Subject: Small robot arm for our bench cells

We build bench cells that sort, inspect and load small machined parts. The arms we buy today trail cables that snag on fixtures, so we want our own: a small six-axis robot arm, delivered with a camera and an electric gripper. We expect to sell 1,500 a year.

It must reach 505 mm from the shoulder to the wrist centre and carry 4 kg at the flange, tool included. The load's centre of mass may lie 80 mm beyond the flange and 50 mm off its axis. Every joint should reach 250 degrees a second. The waist needs 300 degrees in all, and the wrist must bend 100 degrees either way with our tool on. Repeatability should be ±0.03 mm. The gripper handles blocks and pins of 10 to 20 mm, up to 0.3 kg.

Two people lift the arm into place, so 32 kg is the limit. The base with its sockets must fit 200 mm across and 320 mm front to back. Our benches have four M10 threads on a 130 mm square, and two 6 mm dowels 140 mm apart, 46 mm ahead of the centre. Tools follow ISO 9409-1-31.5-4-M5. Our controller has six drives for 200 V AC servo motors, and gives 5 V for their encoders and 24 V for the rest.

No cable may show between base and wrist. Users need ten signal lines and switched air at 4.9 bar on the forearm. The arm must hold its pose and remember it with the power off. If the software fails, waist, shoulder and elbow must still stop before anything tears. Cells are indoors and dry; IP40 is enough.

Arm and tool should cost us about €7,000 to make, without the controller. We have our own machining, sheet metal, paint and assembly shops, and regular suppliers of castings, forgings, extrusions, mouldings, rubber, electronics and drives.

## Design

**What 4 kg asks of each joint**

The load's centre lies 70 + 80 = 150 mm from the wrist's bending axis and 50 mm to the side, a lever of 158 mm. J5 therefore holds 4 × 9.81 × 0.158 = 6.2 N m, and about 6.5 N m with the wrist's own weight. J6 holds 4 × 9.81 × 0.05 = 2.0 N m. With the arm stretched out level, the load puts 4 × 9.81 × 0.663 = 26 N m on J2. The arm's own weight adds an estimated 32 N m, so J2 holds about 58 N m. J3 holds about 27 N m by the same sum.

The upper arm is 250 mm and the forearm 255 mm, which gives the 505 mm.

**Where the motors go**

The simplest layout puts a motor in line with every reducer. At J1 and J2 that works. At the elbow it does not: a 200 W motor has an 88 mm body, the elbow is 90 mm wide, and the motor would sit exactly where the cables must cross. So the J3 motor lies across the upper arm and drives by a belt. The J4 motor sits beside its axis for the same reason. The J5 motor moves back into the forearm, because its 70 mm body does not fit a 56 mm wide wrist. J6 has a hollow motor.

**Reducers, motors and speed**

Spur or planetary gears are cheaper, but their backlash works against ±0.03 mm. I choose strain wave units with built-in crossed roller bearings, which also save separate main bearings.

J2 needs 58 N m, and a size 20 unit is rated at 49, so it takes a size 25 at 87 N m. J3 needs 27 N m and takes the size 20. J5 needs 6.5 N m and takes a size 14 at 7.7 N m. J4 needs only about 6.5 N m, but the size 14 has no hole for cables; it takes a hollow size 17, rated at 17 N m. J6 has a size 11 at 3.5 N m. J1 carries no weight about its vertical axis, and its size 25 gives 71 N m for acceleration.

The motors are 400, 400, 200, 100, 50 and 30 W. At J2 the motor offers 1.27 × 121 = 154 N m before losses, so the reducer sets the limit. The slowest joint is J2 at 283 degrees a second, which asks 283 / 6 × 121 = 5,710 rpm. J5 asks the most, 5,870 rpm.

J3 and J5 each have a second, floating ball bearing on the far side of the joint, on a hollow hub. It steadies the joint and leaves the middle open for cables.

**Getting cables through six joints**

Sliding contacts would add cost and wear to every data line, so wires run through. A central cable way at J1 would need a hollow motor or another belt. Instead the harness rolls as a loop in the ring between motor and outer wall, and the base stays 172 mm wide. It crosses J2 under the side cover, J3 and J5 through hollow hubs of 44 and 32 mm bore, J4 through a lined tube of 17 mm bore, and J6 through one of 7.8 mm. Fine-stranded PTFE wires and thin screened pairs must bear the twist; through J6 the pairs go on without their screens. The two 3 mm air hoses bear less, so they take a longer loop under the elbow cap. Two valves in the forearm switch the air, which saves three hoses through the arm.

**Links that are hollow and affordable**

Milling the links from solid wastes most of the metal and cannot reach the closed rooms. Pressure die casting would need costly dies and does not suit sand cores. At 1,500 a year I choose gravity die casting in A356-T6 with sand cores. All six castings part at their middle plane, with draft to both sides and stock, mostly 2 mm, on machined faces. General walls are about 4.5 to 7.5 mm. Seats that must line up at J3 and J5 are bored in one clamping, through the wall between them; a pressed plug then closes that wall against grease.

Covers are moulded in PC-ABS with 2.2 mm walls. Foam gaskets of 1 mm are squeezed to 0.7 mm, and a collar at each screw stops the squeeze. Flat pieces are laser cut; hubs, shafts and most flanges are turned from C45.

**Stopping when the software fails**

At J2, J3 and J5 a steel lug runs in an arc groove and meets a polyurethane buffer half a degree past the working range. At J2's peak of 200 N m the lug takes 200 / 0.055 = 3.6 kN. J1 has a steel blade, 7 by 20 mm, under a plastic cap. Its peak of 140 N m gives 1.5 kN at the blade, and 1,520 × 12 / 163 = 112 MPa at its root.

Without a stop, a fault at J4 could tear the harness, bare 200 V wires and break the forearm's earth with them. So a 6 mm steel pin in the forearm's floor meets a steel lug let into the elbow's end, half a degree past 165 degrees either way. Both lie inside the seam, where they clear the upper arm when the elbow folds. At J4's peak of 44 N m the pin takes 44 / 0.036 = 1.2 kN, which gives 1,220 × 3 / 21.2 = 173 MPa at its root. There is no room for a buffer, so a crash may also widen the pin's hole.

A full-speed crash can bend the blade and the pin and crush the buffers; they are then changed.

**The tool**

Camera, lamp and gripper share one 6 mm plate, located by dowels so that calibration survives removal. The gripper clamps with 40 N. At a friction of 0.15 that holds 2 × 0.15 × 40 = 12 N, against 2.9 N for a 0.3 kg part. The fingers open from 6 to 26 mm.

**Building and servicing it**

The harness is tied into the base first and threaded through each link as that is mounted. The J1 motor goes into the base, then the shoulder with its reducer. The upper arm slides into the shoulder before the side plate closes it. Elbow, forearm and wrist follow, then flange, covers and tool. The belts of J3 and J5 are changed under their covers. That of J4 lies round the cable way, so the harness must be unplugged and drawn back first. The rear panel tips down for a change of encoder battery.

**Check against the brief**

The model below still has the 40 N gripper, open gaps at J1 and J2, and no stop at J6; these must be changed as described here before it is released.

- Reach: met, 505 mm.
- Payload: met by the reducers' ratings; the tightest is J5, 6.5 of 7.7 N m. The arm's weight in these sums is an estimate.
- Speed: 283 degrees a second at the slowest joint; to be tested under load.
- Waist: met, 340 degrees.
- Wrist: met, but the tool's plugs limit it to about ±110 degrees; without the tool it has ±120.
- Repeatability: to be tested.
- Workpieces: missed. Size and weight are met, but in an emergency stop of 50 m/s² a 0.3 kg part pushes with 15 N and may slip. With its weight that makes up to 18 N, so for twofold safety the gripper must clamp with 2 × 18 / (2 × 0.15) = 120 N and keep that grip with the power off; it will be heavier and dearer. Still to be worked out are which gripper does this, how camera, lamp and fingers sit round its body, and whether the tool's 24 V wires, laid out for 0.4 A, can feed it. Round parts above about 12 mm rest on the edges of the finger grooves and may be marked; the new fingers need flatter grooves, of 140 degrees and 1.3 mm deep, which still leave flats for a 10 mm block.
- Mass: met, 28 kg with tool.
- Base: met, 172 by 282 mm over the sockets.
- Bench and flange: met, with M10 holes on a 130 mm square, dowel holes 140 mm apart and 46 mm ahead, and M5 on 31.5 mm.
- Controller: 200, 24 and 5 V are met; the buyer must say whether it reads six encoders on one data pair.
- Hidden cables, ten signal lines and switched air: met, with the harness inside the links, a 10-pin socket, and valves for 7 bar against 4.9.
- Holding and remembering the pose: each of the six joint motors has a brake, and a battery keeps the turn counts; both to be tested.
- Mechanical stops: provided at all three joints, and at J4 and J5; to be tested in a crash, once its energy, which the sums at peak torque leave out, is worked out for blade, pin, lugs and screws. The stop of J4 cuts its range to 330 degrees in all. J6 has none and relies on the controller, so a fault there can still tear the harness. It needs a two-turn stop, or a limit switch that cuts its drive.
- IP40: missed. At J2 the 1.5 mm gap beside the side plate lets the 1 mm test wire in to the harness; J1's gap is 1 mm. Both need a seal or a closer fit.
- Cost: not costed; parts and work must be priced against the €7,000 before release. Cast links, laser-cut plates, stock motors and reducers with their own bearings serve it.

The weakest point is the harness. J4 twists it by 165 degrees either way over about 176 mm, and J6 by 360 degrees over about 126 mm, so I treat it as a wearing part. A twist test must set its service life before release.

design.py (build123d, millimetres) builds the pieces and their assembly, and ends with product, the parts list, where each made piece names the folder of its shop programs. Part 1 of 5:

FILE: design.py
"""Six-axis arm of the 4 kg class, 505 mm reach, with a camera and an electric gripper.

Each link is drawn as it stands with the arm upright: x forward, y to the left, z along the link.
"""

import functools
import math
from collections import namedtuple

from build123d import *


# ---------------------------------------------------------------- axes
SEAM_1, SHOULDER_HEIGHT, UPPER_ARM, OFFSET, SEAM_4, FOREARM, WRIST = 181.5, 345, 250, 10, 119.5, 255, 70
RISE, FORK = SHOULDER_HEIGHT - SEAM_1, FOREARM - SEAM_4
POSE = {"J1": -44.5, "J2": 55, "J3": 104, "J4": 0, "J5": 21, "J6": -47}
RANGE = {"J1": (-170, 170), "J2": (-120, 120), "J3": (-120, 151), "J4": (-165, 165), "J5": (-120, 120), "J6": (-360, 360)}
# The stops begin to take load half a degree past the range; the castings are relieved further
OVERRUN = 0.5
RELIEF = {joint: (low - 2, high + 2) for joint, (low, high) in RANGE.items()}

ON_BASE = Rot(0, 0, -90)
ON_SHOULDER = ON_BASE * Pos(0, 0, SEAM_1) * Rot(0, 0, POSE["J1"])
ON_ARM = ON_SHOULDER * Pos(0, 0, RISE) * Rot(0, POSE["J2"], 0)
ON_ELBOW = ON_ARM * Pos(0, 0, UPPER_ARM) * Rot(0, POSE["J3"], 0)
ON_FOREARM = ON_ELBOW * Pos(-OFFSET, 0, SEAM_4) * Rot(0, 0, POSE["J4"])
ON_WRIST = ON_FOREARM * Pos(0, 0, FORK) * Rot(0, POSE["J5"], 0)
ON_TOOL = ON_WRIST * Pos(0, 0, WRIST) * Rot(0, 0, POSE["J6"])
CENTRE, J2_AT, J3_AT, J4_AT, J5_AT = (0, 0), (0, RISE), (0, UPPER_ARM), (-OFFSET, 0), (0, FORK)

# ---------------------------------------------------------------- shop standards
STOCK, DRAFT, LEAD_IN, FLOAT = 2, 0.022, 0.3, 0.6  # the outer ring of a support bearing slides in its seat, with room to float
PITCH = {2.5: 0.45, 3: 0.5, 4: 0.7, 5: 0.8, 6: 1, 8: 1.25, 12: 1}
CLEAR = {2.5: 2.9, 3: 3.4, 4: 4.5, 5: 5.5, 6: 6.6, 10: 11}
CAP_HEAD = {2.5: (4.5, 2), 3: (5.5, 2.5), 4: (7, 3), 5: (8.5, 4), 6: (10, 5), 8: (13, 6)}  # ISO 4762: head, key
WASHER = {2.5: (6, 0.5), 3: (7, 0.5), 4: (9, 0.8)}  # ISO 10644, captive on a cap screw: diameter, thickness
LOCK_WASHER = {3: (5.6, 1), 4: (7, 1.2)}  # DIN 7980 spring washer, pressed flat; a SEMS screw has it captive above the plain one
CAPTIVE = {"ISO10644": [WASHER], "SEMS": [WASHER, LOCK_WASHER]}
BUTTON_HEAD = {2.5: (4.7, 1.4, 1.5), 3: (5.7, 1.65, 2), 4: (7.6, 2.2, 2.5), 5: (9.5, 2.75, 3)}  # ISO 7380: head, height, key
COVER_WALL, GASKET, GASKET_SET, WELL, BOSS, COLLAR = 2.2, 1, 0.7, 7, 10, 5.2
GLAND_WIDE, GLAND_DEEP = 1.4, 0.8  # the groove of an O-ring, as shares of its cord
RING_LEAD, LIP_LEAD, NOSE_DROP = 30, 15, 0.6  # lead-ins: degrees in a bore for an O-ring, degrees and depth on a tube for a seal's lip
DOWEL, NOTCH = 3, (10, 4, 1.5)  # each axis is set to zero by a 3 mm pin through two reamed holes, or a 4 mm key in two notches
DOWEL_SLOT = (DOWEL + 1, DOWEL + 0.03)  # it takes the second of two dowels and points at the first, so that it sets only the angle

# A machined feature. The tool comes along the axis from "start" and stops at "end"; spots are (x, y), (x, z) or (y, z).
# Sizes: face and slab (width, height, corner); pocket and seat (diameter, diameter as cored);
# drill, ream and tap a diameter; groove (radius, width, from, to); backface (cutter, arbor); vee (length, bearing); slot (length, width, bearing);
# funnel (the bore that it leads into); backseat (diameter, the bore through which it is cut from behind).
Cut = namedtuple("Cut", "kind axis spots size start end frame", defaults=[Location()])


def polar(radius, angle, centre=CENTRE):
    return centre[0] + radius * math.cos(math.radians(angle)), centre[1] + radius * math.sin(math.radians(angle))


def spaced(count, first=0):
    return tuple(first + 360 * k / count for k in range(count))


def circle_of(diameter, angles, centre=CENTRE):
    return [polar(diameter / 2, a, centre) for a in angles]


def corners(width, height, centre=CENTRE):
    return [(centre[0] + u * width / 2, centre[1] + v * height / 2) for u, v in ((1, 1), (-1, 1), (-1, -1), (1, -1))]


def bearing_to(start, end):
    return math.degrees(math.atan2(end[1] - start[1], end[0] - start[0]))


# ---------------------------------------------------------------- bought drives
# Hat-type strain wave units with a crossed roller bearing: the outer ring carries the flexspline, the hub the circular spline.
Reducer = namedtuple("Reducer", "name ring thick ring_circle ring_holes hub height hub_circle hub_holes screw thread cup bore grams")
SQUARE_12 = tuple(a + b for a in spaced(4) for b in (-22.5, 0, 22.5))
SIZE_25 = Reducer("size 25, with Oldham coupling", 110, 18, 102, spaced(12, 15), 85, 32, 77, SQUARE_12, 4, 9, 62, 14, 1310)
SIZE_20 = Reducer("size 20", 90, 14, 84, spaced(12, 15), 70, 26, 62, spaced(16), 3, 7, 50, 8, 810)
SIZE_17 = Reducer("size 17 hollow", 80, 14, 74, spaced(8, 22.5), 60, 25, 54, spaced(8, 22.5), 3, 8, 43, 24, 570)
SIZE_14 = Reducer("size 14 flat, with input shaft", 70, 7, 64, spaced(8), 50, 17.5, 44, spaced(6), 3, 7, 36, 0, 330)
SIZE_11 = Reducer("size 11 flat hollow", 62, 6.5, 57, spaced(6), 50, 12, 45.4, spaced(6), 2.5, 6, 30, 14, 160)
REGISTER = 52  # the plain centring bore in the hub of size 20, beyond its teeth
# O-rings (bore, cord) in the face of the hub and in the back of the ring close each grease room; size 14 has a lid of its own.
HUB_SEAL = {SIZE_25: (66, 1.5), SIZE_20: (54, 1), SIZE_17: (46, 1), SIZE_14: (37.5, 1), SIZE_11: (37.5, 1)}
RING_SEAL = {SIZE_25: (90, 1.5), SIZE_20: (74, 1.5), SIZE_17: (64, 1), SIZE_11: (51, 1)}
PILOT_SEAL, J3_INPUT_SEAL, J4_TUBE_SEAL, J6_MOTOR_SEAL = (50, 1), (49, 1.5), (22, 1), (38, 1)
PILOT_RECESS = PILOT_SEAL[0] + 2 * GLAND_WIDE
# Wave generators, from the back of the ring: top of the cam, both ends of the hub's bore, and the recess beyond it.
Cam = namedtuple("Cam", "top start end recess")
CAMS = {SIZE_25: Cam(28, 11.5, 24.5, 24), SIZE_20: Cam(22, 5, 18, 27), SIZE_17: Cam(21, 2, 17, 26), SIZE_14: Cam(13.5, 1.5, 13.5, 0), SIZE_11: Cam(9.5, 0.5, 8.5, 14)}


# A keyed shaft end. An end screw and a wide washer clamp the hub, which is a little longer, against the shaft's shoulder.
ShaftEnd = namedtuple("ShaftEnd", "d length key key_length sunk screw washer")
END_14, END_8, LONG_END_8 = ShaftEnd(14, 12.5, 5, 12, 3, 5, (5.3, 20, 1.5)), ShaftEnd(8, 6.5, 3, 6, 1.8, 3, (3.2, 12, 1)), ShaftEnd(8, 10.5, 2, 10, 1.2, 3, (3.2, 12, 1))
END_GAP, END_SCREW = 0.5, 8

# AC servo motors with a shaft seal, a spring brake and a 17 bit absolute encoder. The shaft has its shoulder at "reach".
Motor = namedtuple("Motor", "name frame flange stator brake encoder shaft reach end pilot circle screw bore grams")
SERVO_400 = Motor("400 W 1.27 N m", 60, 6, 58, 24, 20, 17, 17.5, END_14, 50, 70, 4, 0, 1700)
SERVO_200 = Motor("200 W 0.64 N m", 60, 6.5, 44, 24, 20, 17, 17.5, END_14, 50, 70, 4, 0, 1300)
SERVO_100 = Motor("100 W 0.32 N m", 38, 5, 46, 20, 14, 11, 9.5, END_8, 30, 45, 3, 0, 600)
SERVO_50 = Motor("50 W 0.16 N m", 38, 5, 36, 20, 14, 11, 4.5, END_8, 30, 45, 3, 0, 480)
SERVO_30 = Motor("30 W 0.1 N m, hollow shaft", 36, 5, 34, 19, 14, 16, 0.5, None, 30, 44, 2.5, 10.6, 360)
MOTOR_HOLES, SHAFT_FLAT = spaced(4, 45), 0.5
CAM_HUB, CAM_SCREW_AT = 4, 3.2  # the wall of a wave generator's hub; that of J6 is bonded against a shoulder, and has a set screw in a notch of the shaft

# Toothed belt stages: pitch, belt width, pitch line over the tips, belt length, and the pulleys on motor and reducer.
# The belt of J3 is guided by one flange on each pulley, on opposite sides, so that the motor's pulley clears the low end of the cover.
HUB_SIDE, FAR_SIDE = 0, 1
Pulley = namedtuple("Pulley", "teeth end hub face flange sides", defaults=[(HUB_SIDE, FAR_SIDE)])
Stage = namedtuple("Stage", "pitch width cord length small large")
BELT_3 = Stage(3, 9, 0.38, 363, Pulley(30, END_14, (22, 2.5), 11, 1, (HUB_SIDE,)), Pulley(33, LONG_END_8, (13, 0.5), 10.5, 1, (FAR_SIDE,)))
BELT_4 = Stage(2, 6, 0.25, 140, Pulley(32, END_8, (13, 1), 8, 0.7), Pulley(50, None, (32, 6), 8, 0))
BELT_5 = Stage(2, 6, 0.25, 216, Pulley(30, END_8, (13, 1.5), 8, 0.7), Pulley(32, END_8, (13, 2), 7, 0))

# ---------------------------------------------------------------- stops of J2, J3 and J5
# A steel lug on one link runs in an arc groove of the next, and meets a polyurethane buffer at each end; after a crash the buffer is changed.
# Sizes: the groove's radius, width and depth; the lug's bearing, sweep and plate; the buffer's nose; the lug's screws and their number.
Stop = namedtuple("Stop", "joint radius width depth bearing sweep plate nose screw count")
STOP_2, STOP_3, STOP_5 = Stop("J2", 55, 9, 14, 270, 48, 15, 5, 4, 5), Stop("J3", 40.5, 11, 6.5, 90, 34, 12, 4.5, 4, 3), Stop("J5", 31.5, 7, 5.5, 90, 30, 12, 3, 3, 2)
STOP_PLAY, LUG_FACING = 1, 0.5  # each lug is milled to its height, and runs 1 above the floor of its groove


def groove_ends(stop):
    past = OVERRUN + stop.sweep / 2 + math.degrees(math.asin(stop.nose / stop.radius))
    return [stop.bearing + end + way * past for end, way in zip(RANGE[stop.joint], (-1, 1))]


def stop_groove(stop, face, above=0):
    return Cut("groove", "Y", [CENTRE], (stop.radius, stop.width, *groove_ends(stop)), face - above, face + stop.depth)


def lug_slot(stop, centre, start, end, inward=0):
    return Cut("groove", "Y", [centre], (stop.radius - inward / 2, stop.width + inward, stop.bearing - stop.sweep / 2, stop.bearing + stop.sweep / 2), start, end)


def lug_spots(stop, bearing, centre=CENTRE):
    return circle_of(2 * stop.radius, [bearing + stop.sweep * ((k + 0.5) / stop.count - 0.5) for k in range(stop.count)], centre)


def lug_face(stop):
    """The cut starts above the thickest plate that the rolling mill may send."""
    return Cut("face", "Z", [(stop.radius - 2, 0)], (20, stop.radius, 0), stop.plate + 1.5, stop.plate - LUG_FACING)


def lug_taps(stop):
    return Cut("tap", "Z", lug_spots(stop, 0), stop.screw, 0, 8.5)


# ---------------------------------------------------------------- outer shapes
# Rows: z, x of the middle, tilt of the section, half depth, half width, fullness (0 round, 1 nearly square).
SHOULDER_ROWS = ((-5, 0, 0, 86, 86, 0), (25, 0, 0, 86, 86, 0), (60, 0, 0, 83, 87, 0.12), (90, 0, 0, 73, 89, 0.42),
                 (120, 0, 0, 65, 91, 0.7), (145, 0, 0, 64, 92, 0.82), (RISE, 0, 0, 64, 92, 0.84))
ARM_ROWS = ((0, 0, -22, 64, 62, 1), (30, -11, -17, 61, 61, 0.92), (60, -20, -12, 54, 61, 0.8), (80, -23.5, -8, 50, 66, 0.8),
            (110, -26, -2, 47.5, 76, 0.85), (135, -26, 2, 47, 79, 0.87), (195, -17, 13, 48, 79, 0.87),
            (225, -9, 18, 50.5, 79, 0.87), (UPPER_ARM, 0, 21, 52, 79, 0.87))
BAY_ROWS = ((137, -25.5, 2, 37, 60, 1), (195, -17, 13, 39, 60, 1), (UPPER_ARM, 0, 21, 42, 60, 1))
DOME_ROWS = ((138, -26, 2, 44, 28, 0.45), (195, -17, 13, 45, 28, 0.45), (225, -9, 18, 47.5, 28, 0.45), (UPPER_ARM, 0, 21, 49, 28, 0.45))
ELBOW_ROWS = ((-5, 2.5, 0, 54, 45, 0.84), (20, -1, 0, 52.5, 45, 0.84), (47, -6, 0, 48, 45, 0.84), (72, -9, 0, 45, 45, 0.84),
              (SEAM_4 + 5, -9.5, 0, 44.5, 45, 0.84))
FOREARM_ROWS = ((-4, 0, 0, 44, 46, 0.8), (20, 0, 0, 44, 51, 0.72), (60, 0, 0, 44, 52.5, 0.72), (100, 0, 0, 44, 52.5, 0.74), (FORK, 0, 0, 46, 52.5, 0.78))
WRIST_ROWS = ((0, 0, 0, 43.5, 28, 1), (14, 0, 0, 41, 28, 1), (30, 0, 0, 37, 28, 0.9), (49, 0, 0, 36.5, 28, 0.8))

# ---------------------------------------------------------------- base
BASE_TOP, BASE_R, WAIST_R, FOOT, FOOT_HOLES, FOOT_SEAT = SEAM_1 - 0.5, 86, 76, 156, 130, 13
BOX_BACK, BOX_WIDE, BOX_LOW, BOX_HIGH = -160, 104, 19, 165
BOX_AT = (0, (BOX_LOW + BOX_HIGH) / 2)
CABLE_FLOOR, DECK_UNDER, DECK_TOP, LID_SEAT, LID_D, LID = 46, 144, 154, 5, 140, 2
BOARD_SEAT, BOARD_AT, BOARD_SIZE, BATTERY_AT = -94, (0, 102), (64, 34), (0, 138)
# The stop of J1 is a ductile steel blade under a polyurethane cap. A crash at full speed bends it, and it is then changed
STOP_AT, STOP_SEAT, STOP_PLATE, STOP_FOOT, BLADE = (-99, 0), 168, 20, (46, 7), (7, 24)
STOP_CAP = ((12, 7.3), (3.5, 11), (-12, 11))  # its half outline follows the flank of the shoulder's dog
CAP_HIGH, CAP_ROOF, CAP_LEAN = 12, 2, 6
LOOP_R, LOOP_LOW, LOOP_HIGH = 63, 262, 305  # the rolling loop of J1: radius and bearings of its two clamps
J1_NOTCH = (-85.5, 22)

FOOT_BOLTS = Cut("drill", "Z", corners(FOOT_HOLES, FOOT_HOLES), CLEAR[10], 0, 19)  # for four M10 bolts, which belong to the bench
LID_TAPS = Cut("tap", "Z", circle_of(130, spaced(6, 30)), 4, LID_SEAT, LID_SEAT + 7.5)
J1_HUB_HOLES = Cut("drill", "Z", circle_of(SIZE_25.hub_circle, SIZE_25.hub_holes), CLEAR[4], DECK_TOP, DECK_UNDER - 3)
J1_MOTOR_SEAT = Cut("pocket", "Z", [CENTRE], (86, 44), DECK_UNDER - 5, DECK_UNDER)
J1_MOTOR_TAPS = Cut("tap", "Z", circle_of(SERVO_400.circle, MOTOR_HOLES), 4, DECK_UNDER, DECK_UNDER + 7.1)
J1_SEAL_RECESS = Cut("pocket", "Z", [CENTRE], (PILOT_RECESS, 44), DECK_UNDER, DECK_UNDER + GLAND_DEEP)
PANEL_TAPS = Cut("tap", "X", [(y, BOX_AT[1] + z) for y in (-46, 46) for z in (-64, 0, 64)], 4, BOX_BACK, BOX_BACK + 8.5)
BOARD_HOLES = corners(55, 25)
BOARD_TAPS = Cut("tap", "X", [(y, BOARD_AT[1] + z) for y, z in BOARD_HOLES], 3, BOARD_SEAT, BOARD_SEAT + 6)
BATTERY_TAPS = Cut("tap", "X", [(y, BATTERY_AT[1]) for y in (-33, 33)], 3, BOARD_SEAT, BOARD_SEAT + 7)
STOP_TAPS = Cut("tap", "Z", [(STOP_AT[0], y) for y in (-16, 16)], 6, STOP_SEAT, STOP_SEAT - 12)
STOP_HOLES = Cut("drill", "Y", [(y, STOP_PLATE / 2) for _, y in STOP_TAPS.spots], CLEAR[6], STOP_FOOT[1], -1)
EARTH_BOSS, EARTH_SEAT = 14, 34  # under the floor of the cable ring
BASE_EARTH_TAP = Cut("tap", "Z", [polar(52, 125)], 4, EARTH_SEAT, EARTH_SEAT + 8.5)
LOOP_TAP = Cut("tap", "Z", [polar(LOOP_R, LOOP_LOW)], 3, CABLE_FLOOR, CABLE_FLOOR - 8)
BASE_CUTS = [
    Cut("face", "Z", [CENTRE], (FOOT + 6, FOOT + 6, 0), -5, 0),
    Cut("pocket", "Z", [CENTRE], (LID_D + 1, 118), 0, LID_SEAT),
    Cut("backface", "Z", circle_of(242, spaced(4, 45)), (80, 20), FOOT_SEAT, FOOT_SEAT + 5),  # the bolts' seats
    Cut("pocket", "Z", BASE_EARTH_TAP.spots, (EARTH_BOSS + 1, 0), EARTH_SEAT - 3, EARTH_SEAT),
    J1_MOTOR_SEAT, J1_SEAL_RECESS, FOOT_BOLTS, LID_TAPS, BASE_EARTH_TAP,
    Cut("ream", "Z", [(46, -70), (46, 70)], 6, 0, 8),  # 6 H7 dowel holes
    Cut("pocket", "Z", [CENTRE], (2 * BASE_R + 0.6, 154), BASE_TOP + 5, BASE_TOP),
    Cut("slab", "Z", [(37, 0)], (24, 28, 4), BASE_TOP + 8, DECK_TOP + 5),  # takes off the ingate
    Cut("pocket", "Z", [CENTRE], (108, 44), DECK_TOP + 6, DECK_TOP + 3),
    Cut("seat", "Z", [CENTRE], (SIZE_25.hub, 44), DECK_TOP + 3, DECK_TOP),
    Cut("seat", "Z", [CENTRE], (SERVO_400.pilot + 0.01, 44), DECK_TOP, DECK_UNDER - 3),
    Cut("slab", "Z", [(STOP_AT[0] - 3, 0)], (28, STOP_FOOT[0] + 24, 8), STOP_SEAT + 4, STOP_SEAT),
    Cut("slab", "Z", [J1_NOTCH], NOTCH, BASE_TOP, BASE_TOP - 2),
    J1_HUB_HOLES, J1_MOTOR_TAPS, STOP_TAPS, LOOP_TAP,
    *[Cut("slab", "Z", [(BOX_BACK - 11, 0)], (22, BOX_WIDE + 24, 10), start, end) for start, end in ((BOX_HIGH + 3, BOX_AT[1] - 1), (BOX_LOW - 3, BOX_AT[1]))],
    PANEL_TAPS, BOARD_TAPS, BATTERY_TAPS,
]
PANEL, MAIN_AT, SIGNAL_AT, TOOL_LINE_AT, AIR_AT, EARTH_AT = 4, (-14, 85), (24, 122), (24, 90), [(24, 62), (24, 44)], (-14, 143)

# ---------------------------------------------------------------- shoulder
EAR_IN, EAR_SEAT, EAR_OUT, CHEEK_IN, CHEEK, CAP_D, LEDGE, J1_SEAT = 52, 76, 82, -56.5, 6, 109, 20, 4.5
SADDLE, SCOOP_AT, SCOOP_R = ((120, 38), (48, 82), (-120, 9)), (-105, 80), 60
PAD, PAD_HEIGHT, PAD_R, PAD_TURN = (44, 20), 22, 88, Rot(0, 0, 18)
J2_HUB_TURN = 45  # its screws lie between the bosses of the cap
J1_RING_TAPS = Cut("tap", "Z", circle_of(SIZE_25.ring_circle, SIZE_25.ring_holes), 4, J1_SEAT, J1_SEAT + 8.5)
J2_HUB_HOLES = Cut("drill", "Y", circle_of(SIZE_25.hub_circle, [J2_HUB_TURN + a for a in SIZE_25.hub_holes], J2_AT), CLEAR[4], EAR_OUT, EAR_SEAT - 1)
CAP_TAPS = Cut("tap", "Y", circle_of(92, spaced(3, 90), J2_AT), 3, EAR_OUT, EAR_OUT - 6)
CHEEK_TAPS = Cut("tap", "Y", [(-38, 35), (-14, 47), (42, 68), (42, 40)], 5, CHEEK_IN, CHEEK_IN + 12)
CHEEK_PINS = Cut("ream", "Y", [(-26, 41), (42, 54)], 6, CHEEK_IN, CHEEK_IN + 10)
BRACKET, BRACKET_HOLES = (12, 20, 36, 1.5), (8.5, 15.5)  # harness brackets: width, foot, tongue, sheet
HANGER_R = 57
HANGER_TAPS = Cut("tap", "Z", [polar(HANGER_R + h, LOOP_HIGH) for h in BRACKET_HOLES], 3, 0.5, 6)
SHOULDER_CUTS = [
    Cut("face", "Z", [(5, 0)], (188, 178, 0), -4.5, 0.5),
    Cut("seat", "Z", [CENTRE], (SIZE_25.ring, 0), 0.5, J1_SEAT),
    Cut("slab", "Z", [J1_NOTCH], NOTCH, 0.5, 2.5),
    J1_RING_TAPS, HANGER_TAPS,
    Cut("slab", "Y", [(x, LEDGE + 41) for x in (-51, 51)], (54, 80, 5), CHEEK_IN - 3, CHEEK_IN),
    Cut("slab", "Y", [(0, LEDGE + 48)], (64, 66, 5), CHEEK_IN - 3, CHEEK_IN),
    Cut("seat", "Y", [J2_AT], (SIZE_25.hub, 0), EAR_SEAT - 7, EAR_SEAT),
    Cut("slab", "Y", [(0, PAD_HEIGHT)], (56, 30, 8), -PAD_R - 3, -PAD_R),
    Cut("tap", "Y", [(x, PAD_HEIGHT) for x in (-13, 0, 13)], 5, -PAD_R, -PAD_R + 10),
    CHEEK_TAPS, CHEEK_PINS,
    Cut("pocket", "Y", [J2_AT], (CAP_D + 0.8, 0), EAR_OUT + 10, EAR_OUT),
    J2_HUB_HOLES, CAP_TAPS,
    Cut("slab", "Y", [(0, PAD_HEIGHT)], (56, 30, 8), PAD_R + 3, PAD_R, PAD_TURN),
    Cut("tap", "Y", [(x, PAD_HEIGHT) for x in (-13, 13)], 5, PAD_R, PAD_R - 12, PAD_TURN),
]
CHEEK_OUT, J2_ZERO = CHEEK_IN - CHEEK, (55, 107)  # radius and bearing of the zero pin
SIDE_COVER_TAPS = Cut("tap", "Y", [*circle_of(109, (20, 90, 160), J2_AT), (-46, 116), (57, 104), (-35, 62), (53, 54), (-47, 28), (34, 28)], 3, CHEEK_OUT, CHEEK_IN + 1)
CHEEK_TIE_TAP = Cut("tap", "Y", [(0, 66)], 3, CHEEK_OUT, CHEEK_IN + 1)
CHEEK_EARTH_TAP = Cut("tap", "Y", [(34, 108)], 4, CHEEK_OUT, CHEEK_IN + 1)
J2_LUG_HOLES = Cut("drill", "Y", lug_spots(STOP_2, STOP_2.bearing, J2_AT), CLEAR[4], CHEEK_OUT, CHEEK_IN + 1)
CHEEK_CUTS = [Cut(c.kind, "Z", c.spots, c.size, 0, -CHEEK - 2) for c in (SIDE_COVER_TAPS, CHEEK_TIE_TAP, CHEEK_EARTH_TAP, J2_LUG_HOLES, CHEEK_PINS)]
CHEEK_CUTS += [Cut("drill", "Z", CHEEK_TAPS.spots, CLEAR[5], 0, -CHEEK - 1), Cut("ream", "Z", [polar(*J2_ZERO, J2_AT)], DOWEL, 0, -CHEEK - 2)]

# ---------------------------------------------------------------- upper arm
ARM_LEFT, ARM_RIGHT, LEFT_RIM, RIGHT_RIM, RIM_STEP, ARM_GAP, DECK = EAR_IN - 1, CHEEK_IN + 1.5, 71, -51, 66, 46, 52
J2_FLANGE, J3_PLATE, J3_MOTOR_AT, J3_MOTOR_TURN = 6, 6, (-24.5, 118), 32
J2_SEAT = EAR_SEAT - SIZE_25.height - J2_FLANGE
FORK_SLOT = ((-110, 102), (-8, 176), (32, 86), (100, 86), (100, 330), (-110, 330))
ARM_BRACKET, J3_SUPPORT, EAR_BORE, J3_ZERO = (5, -14, 39), (50, 65, 7), 70, (40.5, 284)  # the right ear carries the elbow on a second bearing
J2_RING_TAPS = Cut("tap", "Y", circle_of(SIZE_25.ring_circle, SIZE_25.ring_holes), 4, J2_SEAT, J2_SEAT - 7.5)
J3_HUB_HOLES = Cut("drill", "Y", circle_of(SIZE_20.hub_circle, SIZE_20.hub_holes, J3_AT), CLEAR[3], DECK, ARM_GAP - 1)
J3_CLAMPS, J3_PAD_AT = (167, 193, 257, 283), polar(4.5, J3_MOTOR_TURN + 225, J3_MOTOR_AT)
J3_CORNER_ROOM, J3_CORNER_AT = 12, polar(SERVO_200.circle / 2, J3_MOTOR_TURN - 42, J3_MOTOR_AT)  # a cored flute, in which the front corner of the motor and its plate slides
J3_PLATE_TAPS = Cut("tap", "Y", circle_of(SERVO_200.circle, [J3_MOTOR_TURN + a for a in J3_CLAMPS], J3_MOTOR_AT), 3, ARM_GAP, ARM_GAP + 7)
BELT_COVER_TAPS = Cut("tap", "Y", [(-36, 272), (41, 258), (-54, 204), (20, 190), (-62, 135), (10, 132)], 3, LEFT_RIM, LEFT_RIM - 6)
CABLE_COVER_TAPS = Cut("tap", "Y", [(-22, 290), (44, 262), (-52, 224), (27, 200), (-66, 160), (16, 152), (-65, 96), (16, 94), (-64, 74), (19, 74)], 3, RIGHT_RIM, RIGHT_RIM + 7)
ARM_BRACKET_TAPS = Cut("tap", "Y", [(ARM_BRACKET[0] - h, ARM_BRACKET[2]) for h in BRACKET_HOLES], 3, ARM_BRACKET[1], ARM_BRACKET[1] + 8)
ARM_TIE_TAP = Cut("tap", "Y", [(-47, 151)], 3, RIGHT_RIM, RIGHT_RIM + 6)
J3_SUPPORT_TAPS = Cut("tap", "Y", circle_of(79, spaced(4, 45), J3_AT), 4, RIGHT_RIM, RIGHT_RIM + 7)
ARM_EARTH_TAP = Cut("tap", "Y", [(-6, 184)], 4, RIGHT_RIM, RIGHT_RIM + 7)
ARM_PAD, ARM_PAD_AT, USER_PAD, USER_PITCH = -75.5, 88, (35, 16), 20  # the pads for the user's brackets on the backs of upper arm and elbow
ARM_CUTS = [
    Cut("face", "Y", [(-5, 4)], (144, 140, 0), ARM_RIGHT - 3, ARM_RIGHT),
    Cut("slab", "Y", [(-10, RIM_STEP + 125)], (156, 250, 10), RIGHT_RIM - 4, RIGHT_RIM),
    Cut("seat", "Y", [J3_AT], (EAR_BORE, 64), RIGHT_RIM, -ARM_GAP + 1),
    Cut("pocket", "Y", [J3_AT], (EAR_BORE - 1, 44), ARM_GAP - 3, ARM_GAP),
    Cut("seat", "Y", [J3_AT], (REGISTER, 44), ARM_GAP - 1, DECK + 3),  # in line with the right ear's bore
    Cut("pocket", "Y", [J3_PAD_AT], (69, 26), ARM_GAP - 3, ARM_GAP),
    Cut("slab", "Y", [(ARM_BRACKET[0] - 9, ARM_BRACKET[2] - 3)], (30, 20, 5), ARM_BRACKET[1] - 3, ARM_BRACKET[1]),
    stop_groove(STOP_2, ARM_RIGHT), lug_slot(STOP_3, J3_AT, RIGHT_RIM, -ARM_GAP + 0.5, 4),
    Cut("ream", "Y", [polar(*J2_ZERO)], DOWEL, ARM_RIGHT, ARM_RIGHT + 6), Cut("ream", "Y", [polar(*J3_ZERO, J3_AT)], DOWEL, RIGHT_RIM, RIGHT_RIM + 7),
    Cut("slab", "Y", [(0, -73.5)], (40, 20, 8), -25, 24),  # takes off the ingate
    Cut("slab", "X", [(0, ARM_PAD_AT)], (48, 28, 8), ARM_PAD - 3.5, ARM_PAD),
    Cut("tap", "X", [(side * USER_PITCH / 2, ARM_PAD_AT) for side in (-1, 1)], 4, ARM_PAD, ARM_PAD + 7.5),
    CABLE_COVER_TAPS, ARM_BRACKET_TAPS, ARM_TIE_TAP, ARM_EARTH_TAP, J3_SUPPORT_TAPS, J3_PLATE_TAPS,
    Cut("face", "Y", [(-10, 196)], (124, 212, 0), LEFT_RIM + 3, LEFT_RIM),
    Cut("pocket", "Y", [CENTRE], (134, 104), ARM_LEFT + 3, ARM_LEFT),
    Cut("seat", "Y", [CENTRE], (SIZE_25.ring, 86), ARM_LEFT, J2_SEAT),
    Cut("pocket", "Y", [J3_AT], (73, 44), DECK + 3, DECK),
    Cut("funnel", "Y", [J3_AT], (REGISTER,), DECK, DECK - 1.4),  # for the O-ring of the input housing
    J2_RING_TAPS, J3_HUB_HOLES, BELT_COVER_TAPS,
]

# ---------------------------------------------------------------- elbow housing
ELBOW_SIDE, ELBOW_END, DRUM_BACK, J4_FLANGE = ARM_GAP - 1, SEAM_4 - 0.5, 10, 5
J3_SEAT, J4_HUB = ARM_GAP - SIZE_20.height, 2.5
J4_SEAT = SEAM_4 + J4_HUB - SIZE_17.height - J4_FLANGE
J4_MOTOR_AT, J4_MOTOR_SEAT, ELBOW_BRACKET = (15.7, -12.1), 46, (-17.5, DRUM_BACK, -28)
# Both seats of J3 are bored in one clamping, through the wall behind the reducer. A plug then shuts the grease room
J3_PLUG_BORE, J3_PLUG_RIM, SUPPORT_WALL = 66, (71, 1.8), 9.5
J3_PLUG_SEAT = J3_SEAT - J3_PLUG_RIM[1] - 0.2
TAIL_TURN, TAIL = Rot(0, -25, 0), -48
HATCH_TURN, HATCH_FACE, HATCH_AT, HATCH = Rot(0, -7, 0), 42.5, (0, 62), (62, 36, 1.5)  # the belt of J4 is guided on and tried through this hatch
J4_NOTCH = 47.5
# The stop of J4 lies inside its seam: a pin in the forearm passes over the ring screws and meets a steel lug, let into a corner of the elbow's end.
# The lug's inner and outer end, width and height; what its screw clamps; and the pin's place in the forearm, opposite the lug
J4_LUG, J4_LUG_GRIP, J4_PIN_AT, J4_LUG_TURN = (31.5, 50, 12, 6), 4, polar(36, 225), Pos(*J4_AT) * Rot(0, 0, 45)
J4_LUG_SEAT = ELBOW_END - J4_LUG[3]
J4_LUG_TAP = Cut("tap", "Z", [(45.5, 0)], 3, J4_LUG_SEAT, J4_LUG_SEAT - 7, J4_LUG_TURN)
J3_RING_TAPS = Cut("tap", "Y", circle_of(SIZE_20.ring_circle, SIZE_20.ring_holes), 3, J3_SEAT, J3_SEAT - 7)
J4_RING_TAPS = Cut("tap", "Z", circle_of(SIZE_17.ring_circle, SIZE_17.ring_holes, J4_AT), 3, J4_SEAT, J4_SEAT - 7)
# The motor slides in wide holes to tension its belt; its screws go into a nut bar on the bulkhead
BULKHEAD, BULKHEAD_LOBE, NUT_BAR = 6, 10, 3
J4_MOTOR_HOLES = Cut("drill", "Z", circle_of(SERVO_100.circle, MOTOR_HOLES[::2], J4_MOTOR_AT), CLEAR[5], J4_MOTOR_SEAT, J4_MOTOR_SEAT + BULKHEAD + 1)
NUT_BAR_TAPS = Cut("tap", "Z", circle_of(SERVO_100.circle, spaced(2)), 3, 0, NUT_BAR + 2)
HATCH_TAPS = Cut("tap", "X", [(y, HATCH_AT[1] + 3) for y in (-27, 27)], 3, HATCH_FACE, HATCH_FACE - 6, HATCH_TURN)
ELBOW_EARTH_TAP = Cut("tap", "Z", [(4, 15.5)], 3, TAIL, TAIL + 6.5, TAIL_TURN)
ELBOW_BRACKET_TAPS = Cut("tap", "Y", [(ELBOW_BRACKET[0] + h, ELBOW_BRACKET[2]) for h in BRACKET_HOLES], 3, DRUM_BACK, DRUM_BACK + 6)
TAIL_TAPS = Cut("tap", "Z", [(-21, 26), (23, 26), (0, -37)], 3, TAIL, TAIL + 6, TAIL_TURN)
USER_TAPS = Cut("tap", "Z", [(-26, y) for y in (-28, 28)], 3, -46, -41)
ELBOW_CUTS = [
    Cut("pocket", "Y", [CENTRE], (102, 56), -ELBOW_SIDE - 3, -ELBOW_SIDE),
    Cut("funnel", "Y", [CENTRE], (J3_SUPPORT[1] + 0.01,), -ELBOW_SIDE, -ELBOW_SIDE + 0.6),
    stop_groove(STOP_3, -ELBOW_SIDE), Cut("ream", "Y", [polar(*J3_ZERO)], DOWEL, -ELBOW_SIDE, -ELBOW_SIDE + 5),
    Cut("pocket", "Y", [CENTRE], (102, 84), ELBOW_SIDE + 3, ELBOW_SIDE),
    Cut("pocket", "Y", [CENTRE], (84, 0), J3_SEAT + 3, J3_SEAT),
    Cut("seat", "Y", [CENTRE], (SIZE_20.ring, 82), ELBOW_SIDE, J3_SEAT),
    Cut("pocket", "Y", [CENTRE], (J3_PLUG_RIM[0] + 0.4, 0), J3_SEAT, J3_PLUG_SEAT),
    Cut("seat", "Y", [CENTRE], (J3_PLUG_BORE, 0), J3_PLUG_SEAT, DRUM_BACK - 1),
    Cut("seat", "Y", [CENTRE], (J3_SUPPORT[1] + 0.01, 58), -ELBOW_SIDE + SUPPORT_WALL + 1, -ELBOW_SIDE - 0.5),
    J3_RING_TAPS,
    Cut("face", "Z", [J4_AT], (96, 96, 0), ELBOW_END + 4, ELBOW_END),
    Cut("seat", "Z", [J4_AT], (SIZE_17.ring, 64), ELBOW_END, J4_SEAT),
    Cut("slab", "Z", [(J4_NOTCH - OFFSET, 0)], NOTCH, ELBOW_END, ELBOW_END - 2),
    Cut("slab", "Z", [(J4_LUG[1] - 8, 0)], (16.2, J4_LUG[2] + 0.04, 3), ELBOW_END, J4_LUG_SEAT, J4_LUG_TURN), J4_LUG_TAP,
    J4_RING_TAPS,
    Cut("face", "Z", [CENTRE], (84, 98, 0), TAIL - 3, TAIL, TAIL_TURN),
    TAIL_TAPS, ELBOW_EARTH_TAP,
    Cut("slab", "Z", [J4_MOTOR_AT], (43, 44, 10), J4_MOTOR_SEAT - 3, J4_MOTOR_SEAT),
    Cut("pocket", "Z", USER_TAPS.spots, (7, 0), -53, USER_TAPS.start),
    J4_MOTOR_HOLES, USER_TAPS,
    Cut("slab", "X", [(0, 39)], (48, 28, 8), -58, -54.5),
    Cut("tap", "X", [(side * USER_PITCH / 2, 39) for side in (-1, 1)], 4, -54.5, -47),
    Cut("slab", "X", [HATCH_AT], (HATCH[0] + 1, HATCH[1] + 1, 5), HATCH_FACE + 6, HATCH_FACE, HATCH_TURN),
    HATCH_TAPS,
]

# ---------------------------------------------------------------- forearm
FORK_IN, FORK_OUT, FORE_WALL, FORE_ROOM, CROTCH, CROTCH_R, CROTCH_SLOPE = 29, 35, 8.5, 38, 90, 12, 30
J5_SEAT, J5_MOTOR_AT, J5_PLATE, FORE_BRACKET, J5_ZERO = 34, (2, 58.5), 3, (-6, FORK_IN, 26), (38.5, 180)
USER_FACE, PORTS_AT, PORT_PLATE, USER_AT = -42.5, (2, 25), (46, 22, 1), (2, 51)
AIR_PLUG, PORT_ROOM, PORT_ROWS = (7.6, 3.5, 3.5), 9.8, 10  # M5 plug: its sealing ring, height, thread; the plate clears the 8 mm hexagon of a push-in fitting
JUNCTION_AT, JUNCTION_SIZE, STANDOFF = (22.5, 25.5), (27, 24), 40
THROAT = Pos(0, 0, CROTCH) * Rot(0, CROTCH_SLOPE, 0)
# Guide tubes (diameter, wall, length, wall of the PTFE liner) turn with the forearm and with the flange. The liner stands out of both ends
J4_TUBE, J6_TUBE, LINER_OUT = (20, 1, 79, 0.5), (10, 0.8, 84.5, 0.3), 1
TUBE_PILOT, TUBE_FLANGE = (J4_TUBE_SEAL[0], 5), (40, 3.5)  # that of J4 is centred, squared and screwed on by its flange
TUBE_SEAT = FORE_WALL - TUBE_PILOT[1]
J4_TUBE_HOLES = Cut("drill", "Z", circle_of(32, spaced(4, 45)), CLEAR[3], TUBE_SEAT, FORE_WALL + 1)
J4_HUB_HOLES = Cut("drill", "Z", circle_of(SIZE_17.hub_circle, SIZE_17.hub_holes), CLEAR[3], J4_HUB, FORE_WALL + 1)
J5_RING_TAPS = Cut("tap", "Y", circle_of(SIZE_14.ring_circle, SIZE_14.ring_holes, J5_AT), 3, J5_SEAT, FORK_IN - 1)
J5_SLOTS, JUNCTION_HOLES = (52, 20), [(9, -7), (9, 7)]
J5_PLATE_TAPS = Cut("tap", "Y", corners(*J5_SLOTS, J5_MOTOR_AT), 3, FORK_OUT, FORK_IN - 3)
J5_HUB_TAPS = Cut("tap", "Y", circle_of(2 * STOP_5.radius, spaced(4, 45), J5_AT), 3, -FORK_OUT, -FORK_IN + 1)
FORE_COVER_SPOTS = [(-37, 7), (37, 7), (-35.5, 112), (35.5, 112), (0, FORK + 40.5)]
FORE_COVER_TAPS = [Cut("tap", "Y", FORE_COVER_SPOTS, 3, side * FORK_OUT, side * (FORK_IN - 1)) for side in (1, -1)]
FORE_BRACKET_TAPS = Cut("tap", "Y", [(FORE_BRACKET[0] - h, FORE_BRACKET[2]) for h in BRACKET_HOLES], 3, FORK_OUT, FORK_IN - 1)
JUNCTION_TAPS = Cut("tap", "Y", [(JUNCTION_AT[0] + x, JUNCTION_AT[1] + z) for x, z in JUNCTION_HOLES], 3, FORK_OUT, FORK_IN - 1)
FORE_TIE_TAP = Cut("tap", "Y", [(14, 90)], 3, -FORK_OUT, -FORK_IN + 1)
FORE_EARTH_TAP = Cut("tap", "Y", [(-24, 88)], 3, -FORK_OUT, -FORK_IN + 1)
PORT_TAPS = Cut("tap", "X", [*corners(11, PORT_ROWS, (-4, PORTS_AT[1])), (19, PORTS_AT[1])], 5, USER_FACE, -FORE_ROOM + 2)
VALVE_HOLES = Cut("drill", "X", [(y, PORTS_AT[1]) for y in (-17.5, 10)], CLEAR[3], USER_FACE, -FORE_ROOM + 1)
SOCKET_TAPS = Cut("tap", "X", corners(21, 16, USER_AT), 2.5, USER_FACE, USER_FACE + 7)
THROAT_TAPS = Cut("tap", "Z", [(40, y) for y in (-18, 18)], 3, 0, -6, THROAT)
FOREARM_CUTS = [
    Cut("face", "Y", [(0, 90)], (96, 192, 0), -FORK_OUT - 4.5, -FORK_OUT),
    Cut("slab", "Y", [(0, FORE_WALL + 18)], (2 * FORE_ROOM, 36, 8), -FORK_OUT, FORK_IN),
    lug_slot(STOP_5, J5_AT, -FORK_OUT, -FORK_IN + 0.5), Cut("ream", "Y", [polar(*J5_ZERO, J5_AT)], DOWEL, -FORK_OUT, -FORK_IN + 1),
    J5_HUB_TAPS, FORE_COVER_TAPS[1], FORE_TIE_TAP, FORE_EARTH_TAP,
    Cut("face", "Y", [(0, 90)], (96, 192, 0), FORK_OUT + 4.5, FORK_OUT),
    Cut("seat", "Y", [J5_AT], (SIZE_14.ring, 47), FORK_OUT, J5_SEAT),
    Cut("pocket", "Y", [J5_AT], (57, 47), J5_SEAT, FORK_IN - 1),
    Cut("seat", "Y", [J5_AT], (53, 47), -FORK_IN + 1, -FORK_OUT - 1),  # in line with the seat of the reducer
    J5_RING_TAPS, J5_PLATE_TAPS, FORE_COVER_TAPS[0], FORE_BRACKET_TAPS, JUNCTION_TAPS,
    Cut("face", "Z", [CENTRE], (94, 80, 0), -3.5, 0.5),
    Cut("seat", "Z", [CENTRE], (SIZE_17.hub, 0), 0.5, J4_HUB),
    Cut("pocket", "Z", [CENTRE], (TUBE_FLANGE[0] + 1, 0), J4_HUB, TUBE_SEAT),
    Cut("pocket", "Z", [CENTRE], (TUBE_PILOT[0] + 2 * GLAND_WIDE, 0), TUBE_SEAT, TUBE_SEAT + GLAND_DEEP),
    Cut("seat", "Z", [CENTRE], (TUBE_PILOT[0], 0), TUBE_SEAT + GLAND_DEEP, FORE_WALL + 1),
    Cut("slab", "Z", [(J4_NOTCH, 0)], NOTCH, 0.5, 2.5),
    Cut("ream", "Z", [J4_PIN_AT], 6, 0.5, FORE_WALL + 1),  # for the stop pin
    J4_HUB_HOLES, J4_TUBE_HOLES,
    Cut("slab", "X", [PORTS_AT], (PORT_PLATE[0] + 1, PORT_PLATE[1] + 1, 3), -45, USER_FACE),
    Cut("slab", "X", [USER_AT], (29, 24, 3), -45, USER_FACE),
    Cut("slab", "X", [(-8, 7.5)], (26, 9, 3), -45, -43),
    Cut("pocket", "X", [USER_AT], (16, 0), USER_FACE, -FORE_ROOM + 3),
    Cut("tap", "X", [(y, 7.5) for y in (-17, 1)], 3, -43, -38),
    PORT_TAPS, VALVE_HOLES, SOCKET_TAPS, THROAT_TAPS,
]

# ---------------------------------------------------------------- wrist
WRIST_SIDE, WRIST_BACK, NOSE_D, NOSE_SIDE, NOSE_START, NOSE_END = FORK_IN - 1, -30, 68, 33, 47, 65
J5_HUB, J5_WALL, J6_SEAT, SUPPORT = J5_SEAT + SIZE_14.thick - SIZE_14.height, 4, 48.5, (40, 52, 7)
J6_MOTOR_SEAT = J6_SEAT - SERVO_30.flange
J5_PLUG_BORE = 35  # both seats of J5 are cut in one clamping, that of the reducer from behind, through this bore
J5_HUB_HOLES = Cut("drill", "Y", circle_of(SIZE_14.hub_circle, SIZE_14.hub_holes), CLEAR[3], J5_HUB, J5_HUB - J5_WALL - 1)
J6_RING_TAPS = Cut("tap", "Z", circle_of(SIZE_11.ring_circle, SIZE_11.ring_holes), 2.5, J6_SEAT, J6_SEAT - 6.5)
J6_MOTOR_TAPS = Cut("tap", "Z", circle_of(SERVO_30.circle, MOTOR_HOLES), 2.5, J6_MOTOR_SEAT, J6_MOTOR_SEAT - 7)
WRIST_CAP_TAPS = Cut("tap", "Z", [(x, 0) for x in (-24, 24)], 3, WRIST_BACK, WRIST_BACK + 6)
WRIST_EARTH_TAP = Cut("tap", "Z", [(-14, 18.5)], 3, WRIST_BACK + 3, WRIST_BACK + 9.5)
J6_NOTCH = (-37.4, 0)
WRIST_CUTS = [
    Cut("seat", "Y", [CENTRE], (SUPPORT[1] + 0.01, 44), -WRIST_SIDE - 1, -WRIST_SIDE + SUPPORT[2] + FLOAT),
    Cut("pocket", "Y", [CENTRE], (50.4, 44), -WRIST_SIDE + SUPPORT[2], J5_HUB - J5_WALL - 3),
    Cut("pocket", "Y", [CENTRE], (50.2, 0), J5_HUB - J5_WALL - 3, J5_HUB - J5_WALL),
    stop_groove(STOP_5, -WRIST_SIDE, 1), Cut("ream", "Y", [polar(*J5_ZERO)], DOWEL, -WRIST_SIDE, -WRIST_SIDE + 6),
    Cut("seat", "Y", [CENTRE], (J5_PLUG_BORE, 0), J5_HUB - J5_WALL, J5_HUB + STOCK + 1),
    Cut("backseat", "Y", [CENTRE], (SIZE_14.hub, J5_PLUG_BORE), J5_HUB, WRIST_SIDE + 0.5),
    Cut("funnel", "Y", [CENTRE], (SIZE_14.hub,), WRIST_SIDE + 1, WRIST_SIDE - 0.6), J5_HUB_HOLES,
    Cut("face", "Z", [CENTRE], (NOSE_D + 4, NOSE_D + 4, 0), NOSE_END + 4, NOSE_END),
    Cut("seat", "Z", [CENTRE], (SIZE_11.ring, 36), NOSE_END, J6_SEAT),
    Cut("seat", "Z", [CENTRE], (50, 36), J6_SEAT, J6_MOTOR_SEAT),
    Cut("pocket", "Z", [CENTRE], (SERVO_30.frame + 0.8, 32), J6_MOTOR_SEAT, J6_MOTOR_SEAT - 10),
    Cut("slab", "Z", [J6_NOTCH], NOTCH, NOSE_END, NOSE_END - 2),
    J6_RING_TAPS, J6_MOTOR_TAPS,
    Cut("face", "Z", [CENTRE], (70, 60, 0), WRIST_BACK - 3, WRIST_BACK),
    Cut("slab", "Z", [(-8, 17)], (21, 12, 4), WRIST_BACK, WRIST_EARTH_TAP.start),
    WRIST_CAP_TAPS, WRIST_EARTH_TAP,
]

# ---------------------------------------------------------------- turned pieces: steps of (diameter, length) outside and inside
# A groove is (diameter at its mouth, diameter at its floor, start, width). With a nose, the last step ends in a lead-in for a seal's lip.
Turned = namedtuple("Turned", "outside inside cuts grooves nose", defaults=[(), (), (), False])
NOSE_LONG = round(NOSE_DROP / math.tan(math.radians(LIP_LEAD)), 1)


def flat_on(diameter, start, length, axis="X"):
    return Cut("slab", axis, [(0, start + length / 2)], (16, length, 2), diameter / 2 + 1, diameter / 2 - SHAFT_FLAT)


def end_cuts(end, shoulder):
    """The keyway, which runs out at the tip, and the thread for the end screw."""
    tip = shoulder + end.length
    return [Cut("slab", "X", [(0, tip - end.key_length / 2 + 1.4)], (end.key, end.key_length + 3, 0.4 * end.key + 0.05), end.d / 2, end.d / 2 - end.sunk),
            Cut("tap", "Z", [CENTRE], end.screw, tip, tip - END_SCREW)]


def ring_holes(size, start, end):
    return Cut("drill", "Z", circle_of(size.ring_circle, size.ring_holes), CLEAR[size.screw], start, end)


def hub_holes(taps, centre, stop, start, end):
    """The holes in the flange of a support hub, for its own screws and for those of the stop lug."""
    return Cut("drill", "Z", [(x - centre[0], z - centre[1]) for x, z in taps.spots] + lug_spots(stop, stop.bearing), CLEAR[stop.screw], start, end)


# The input bearings are ordered with C3 play. Each is pressed on its shaft (k5) up to the collar, and slides in the housing (H6), between a shoulder and a circlip.
J3_INPUT, J3_SHAFT_AT, J3_BEARINGS_AT, J3_PULLEY_AT, J5_PULLEY_AT = 39, 25, (41.5, 51.5), 61, 39.5

J4_INPUT, J4_SHAFT_AT, J4_BEARINGS_AT, J4_PULLEY_AT = 70, 56.5, (73, 85), 70.5
MOTOR_FLANGE = Turned([(109.99, J2_FLANGE)], [(PILOT_RECESS, GLAND_DEEP), (SERVO_400.pilot + 0.01, J2_FLANGE - GLAND_DEEP)],
                      [ring_holes(SIZE_25, J2_FLANGE, -1), Cut("tap", "Z", circle_of(SERVO_400.circle, MOTOR_HOLES), 4, J2_FLANGE, -2)])
J3_HOUSING = Turned([(25, 4), (REGISTER - 0.01, 9), (72, 5), (26, 3.5)], [(19.01, 17.6), (17, 3.9)], [Cut("drill", "Z", circle_of(SIZE_20.hub_circle, SIZE_20.hub_holes), CLEAR[3], 18, 12)],
                    [(19, 20, 1.4, 1.1), (REGISTER, REGISTER - 2 * GLAND_DEEP * J3_INPUT_SEAL[1], 8.4, 2)])
J3_SHAFT = Turned([(8.02, 13), (9.98, 3.5), (10.005, 5), (12, 5), (10.005, 5), (9.98, 4.5), (7.99, LONG_END_8.length)], [], [flat_on(8, -3, 16), *end_cuts(LONG_END_8, J3_PULLEY_AT - J3_SHAFT_AT)])
J4_HOUSING = Turned([(44, 22), (79.99, J4_FLANGE)], [(37.01, 22.1), (32, 4.9)], [ring_holes(SIZE_17, 27, 21)], [(37, 39, 1.4, 1.6)])
J4_SHAFT = Turned([(23.99, 14), (24.98, 2.5), (25.005, 7), (28, 5), (25.005, 7), (24.98, 7), (24.02, 14.5)], [(21, 57)], [flat_on(24, 8.5, 5), flat_on(24, 8.5, 5, "Y"), flat_on(24, 42.5, 18)])
J3_SUPPORT_HUB = Turned([(50.005, 7), (53, 1), (EAR_BORE - 0.01, 5), (90, 5)], [(44, 18)], [
    hub_holes(J3_SUPPORT_TAPS, J3_AT, STOP_3, 18, 12), Cut("drill", "Z", [polar(*J3_ZERO)], CLEAR[4], 18, 12),
    Cut("pocket", "Z", [(x, z - UPPER_ARM) for x, z in CABLE_COVER_TAPS.spots[:2]], (BOSS + 3, 0), 18, 12.5)])
SUPPORT_HUB = Turned([(40.005, 7), (43, 1), (52.99, 6), (70, 3)], [(32, 17)], [hub_holes(J5_HUB_TAPS, J5_AT, STOP_5, 17, 13)])
J4_GUIDE = Turned([(TUBE_PILOT[0] - 0.02, TUBE_PILOT[1]), TUBE_FLANGE, (J4_TUBE[0], J4_TUBE[2] - TUBE_PILOT[1] - TUBE_FLANGE[1])], [(J4_TUBE[0] - 2 * J4_TUBE[1], J4_TUBE[2])],
                  [Cut("tap", "Z", J4_TUBE_HOLES.spots, 3, TUBE_PILOT[1], TUBE_PILOT[1] + TUBE_FLANGE[1] + 1)], nose=True)
TUBE_BUSH = (12, 4)  # the guide tube of J6 ends in a plastic sleeve bush to ISO 3547-1 at the back of the motor
# The plugs are pressed in up to their rims, with sealing compound. That of J3 lies behind the reducer's ring, that of J5 behind the motor of J6.
J3_PLUG = Turned([(J3_PLUG_BORE + 0.06, J3_PLUG_SEAT - DRUM_BACK), J3_PLUG_RIM], [],
                 [Cut("tap", "Z", [(x, -z) for x, z in ELBOW_BRACKET_TAPS.spots], 3, 0, ELBOW_BRACKET_TAPS.end - DRUM_BACK)])
J5_PLUG = Turned([(J5_PLUG_BORE + 0.05, J5_WALL), (J5_PLUG_BORE + 2, 0.8)])

# ---------------------------------------------------------------- plates and small fittings
MAIN_TAPS = Cut("tap", "Z", corners(32, 83, MAIN_AT), 4, 0, PANEL + 2)  # size 10 B bulkhead housing
EARTH_TAP, LUG = Cut("tap", "Z", [EARTH_AT], 4, 0, PANEL + 2), 0.8  # a tinned ring lug lies under each earth screw, on bare, flat metal with contact grease
J3_BELT_TURN = bearing_to(J3_MOTOR_AT, J3_AT) - J3_MOTOR_TURN  # x of the plate lies along the belt
J3_PLATE_CUTS = [Cut("tap", "Z", circle_of(SERVO_200.circle, [J3_BELT_TURN + a for a in MOTOR_HOLES]), 4, J3_PLATE, -2),
                 Cut("slab", "Z", circle_of(SERVO_200.circle, [J3_BELT_TURN - a for a in J3_CLAMPS]), (5.6, CLEAR[3], 1.5), J3_PLATE, -0.5)]
J5_PLATE_CUTS = [Cut("tap", "Z", circle_of(SERVO_50.circle, MOTOR_HOLES), 3, 0, J5_PLATE + 2)]
TIE_SLOT, TIE_BRIDGE, LOW_BRIDGE = (5, 2), 30, 10  # width and height of a slot; from a bracket's foot to the two bridges between its slots
TIE_SLOTS = [bridge + side * 3.2 for bridge in (LOW_BRIDGE, TIE_BRIDGE) for side in (-1, 1)]
TUNNEL = 6  # from the screw of a tie mount to its tunnels
THROAT_PLATE = (57, 48, 1)  # width, leg, sheet; it shuts the opening through which the screws of J4 are driven
UP = (Align.CENTER, Align.CENTER, Align.MIN)
DOWN = (Align.CENTER, Align.CENTER, Align.MAX)

# ---------------------------------------------------------------- flange to ISO 9409-1-31.5-4-M5: pilot 40 h8, recess 20 H7, pin hole 5 H7
# The pilot is 6 long, and the heads of the hub screws are sunk. A rim centres the flange on the outside of the reducer's hub; all tool holes are blind.
FLANGE_CIRCLE, FLANGE_RIM, FLANGE_LIP, PILOT_LONG, SKIRT, ADAPTER_FLOOR, ADAPTER_END, SOCKET_AT, SOCKET_FLAT = 31.5, (52, 5), 1.5, 6, 4.5, 7, 32, 16, 31
FLANGE_HIGH, GROMMET = FLANGE_RIM[1] + PILOT_LONG, 18
FLANGE_HOLES = Cut("drill", "Z", circle_of(SIZE_11.hub_circle, SIZE_11.hub_holes), CLEAR[2.5], FLANGE_RIM[1] - 1.5, FLANGE_LIP - 0.5)
FLANGE_TAPS = Cut("tap", "Z", circle_of(FLANGE_CIRCLE, spaced(4, 45)), 5, FLANGE_HIGH, FLANGE_HIGH - 6.3)
TOOL_FLANGE = Turned([FLANGE_RIM, (39.98, PILOT_LONG)], [(SIZE_11.hub + 0.01, FLANGE_LIP), (J6_TUBE[0] + 0.04, FLANGE_RIM[1] - FLANGE_LIP), (20, PILOT_LONG)], [
    Cut("pocket", "Z", FLANGE_HOLES.spots, (5, 0), FLANGE_RIM[1], FLANGE_HOLES.start),
    FLANGE_HOLES, FLANGE_TAPS, Cut("ream", "Z", [(FLANGE_CIRCLE / 2, 0)], 5, FLANGE_HIGH, FLANGE_HIGH - 6)])
ADAPTER_TAPS = Cut("tap", "Z", circle_of(58, (45, 112, 248, 315)), 4, SKIRT + ADAPTER_END, SKIRT + ADAPTER_END - 9.5)  # a key reaches all four beside the lamp
ADAPTER_PINS = circle_of(58, spaced(2))
ADAPTER_PIN_HOLE = Cut("ream", "Z", ADAPTER_PINS[:1], DOWEL, SKIRT + ADAPTER_END, SKIRT + ADAPTER_END - 5)
ADAPTER_PIN_SLOT = Cut("slot", "Z", ADAPTER_PINS[1:], (*DOWEL_SLOT, bearing_to(*ADAPTER_PINS)), ADAPTER_PIN_HOLE.start, ADAPTER_PIN_HOLE.end)
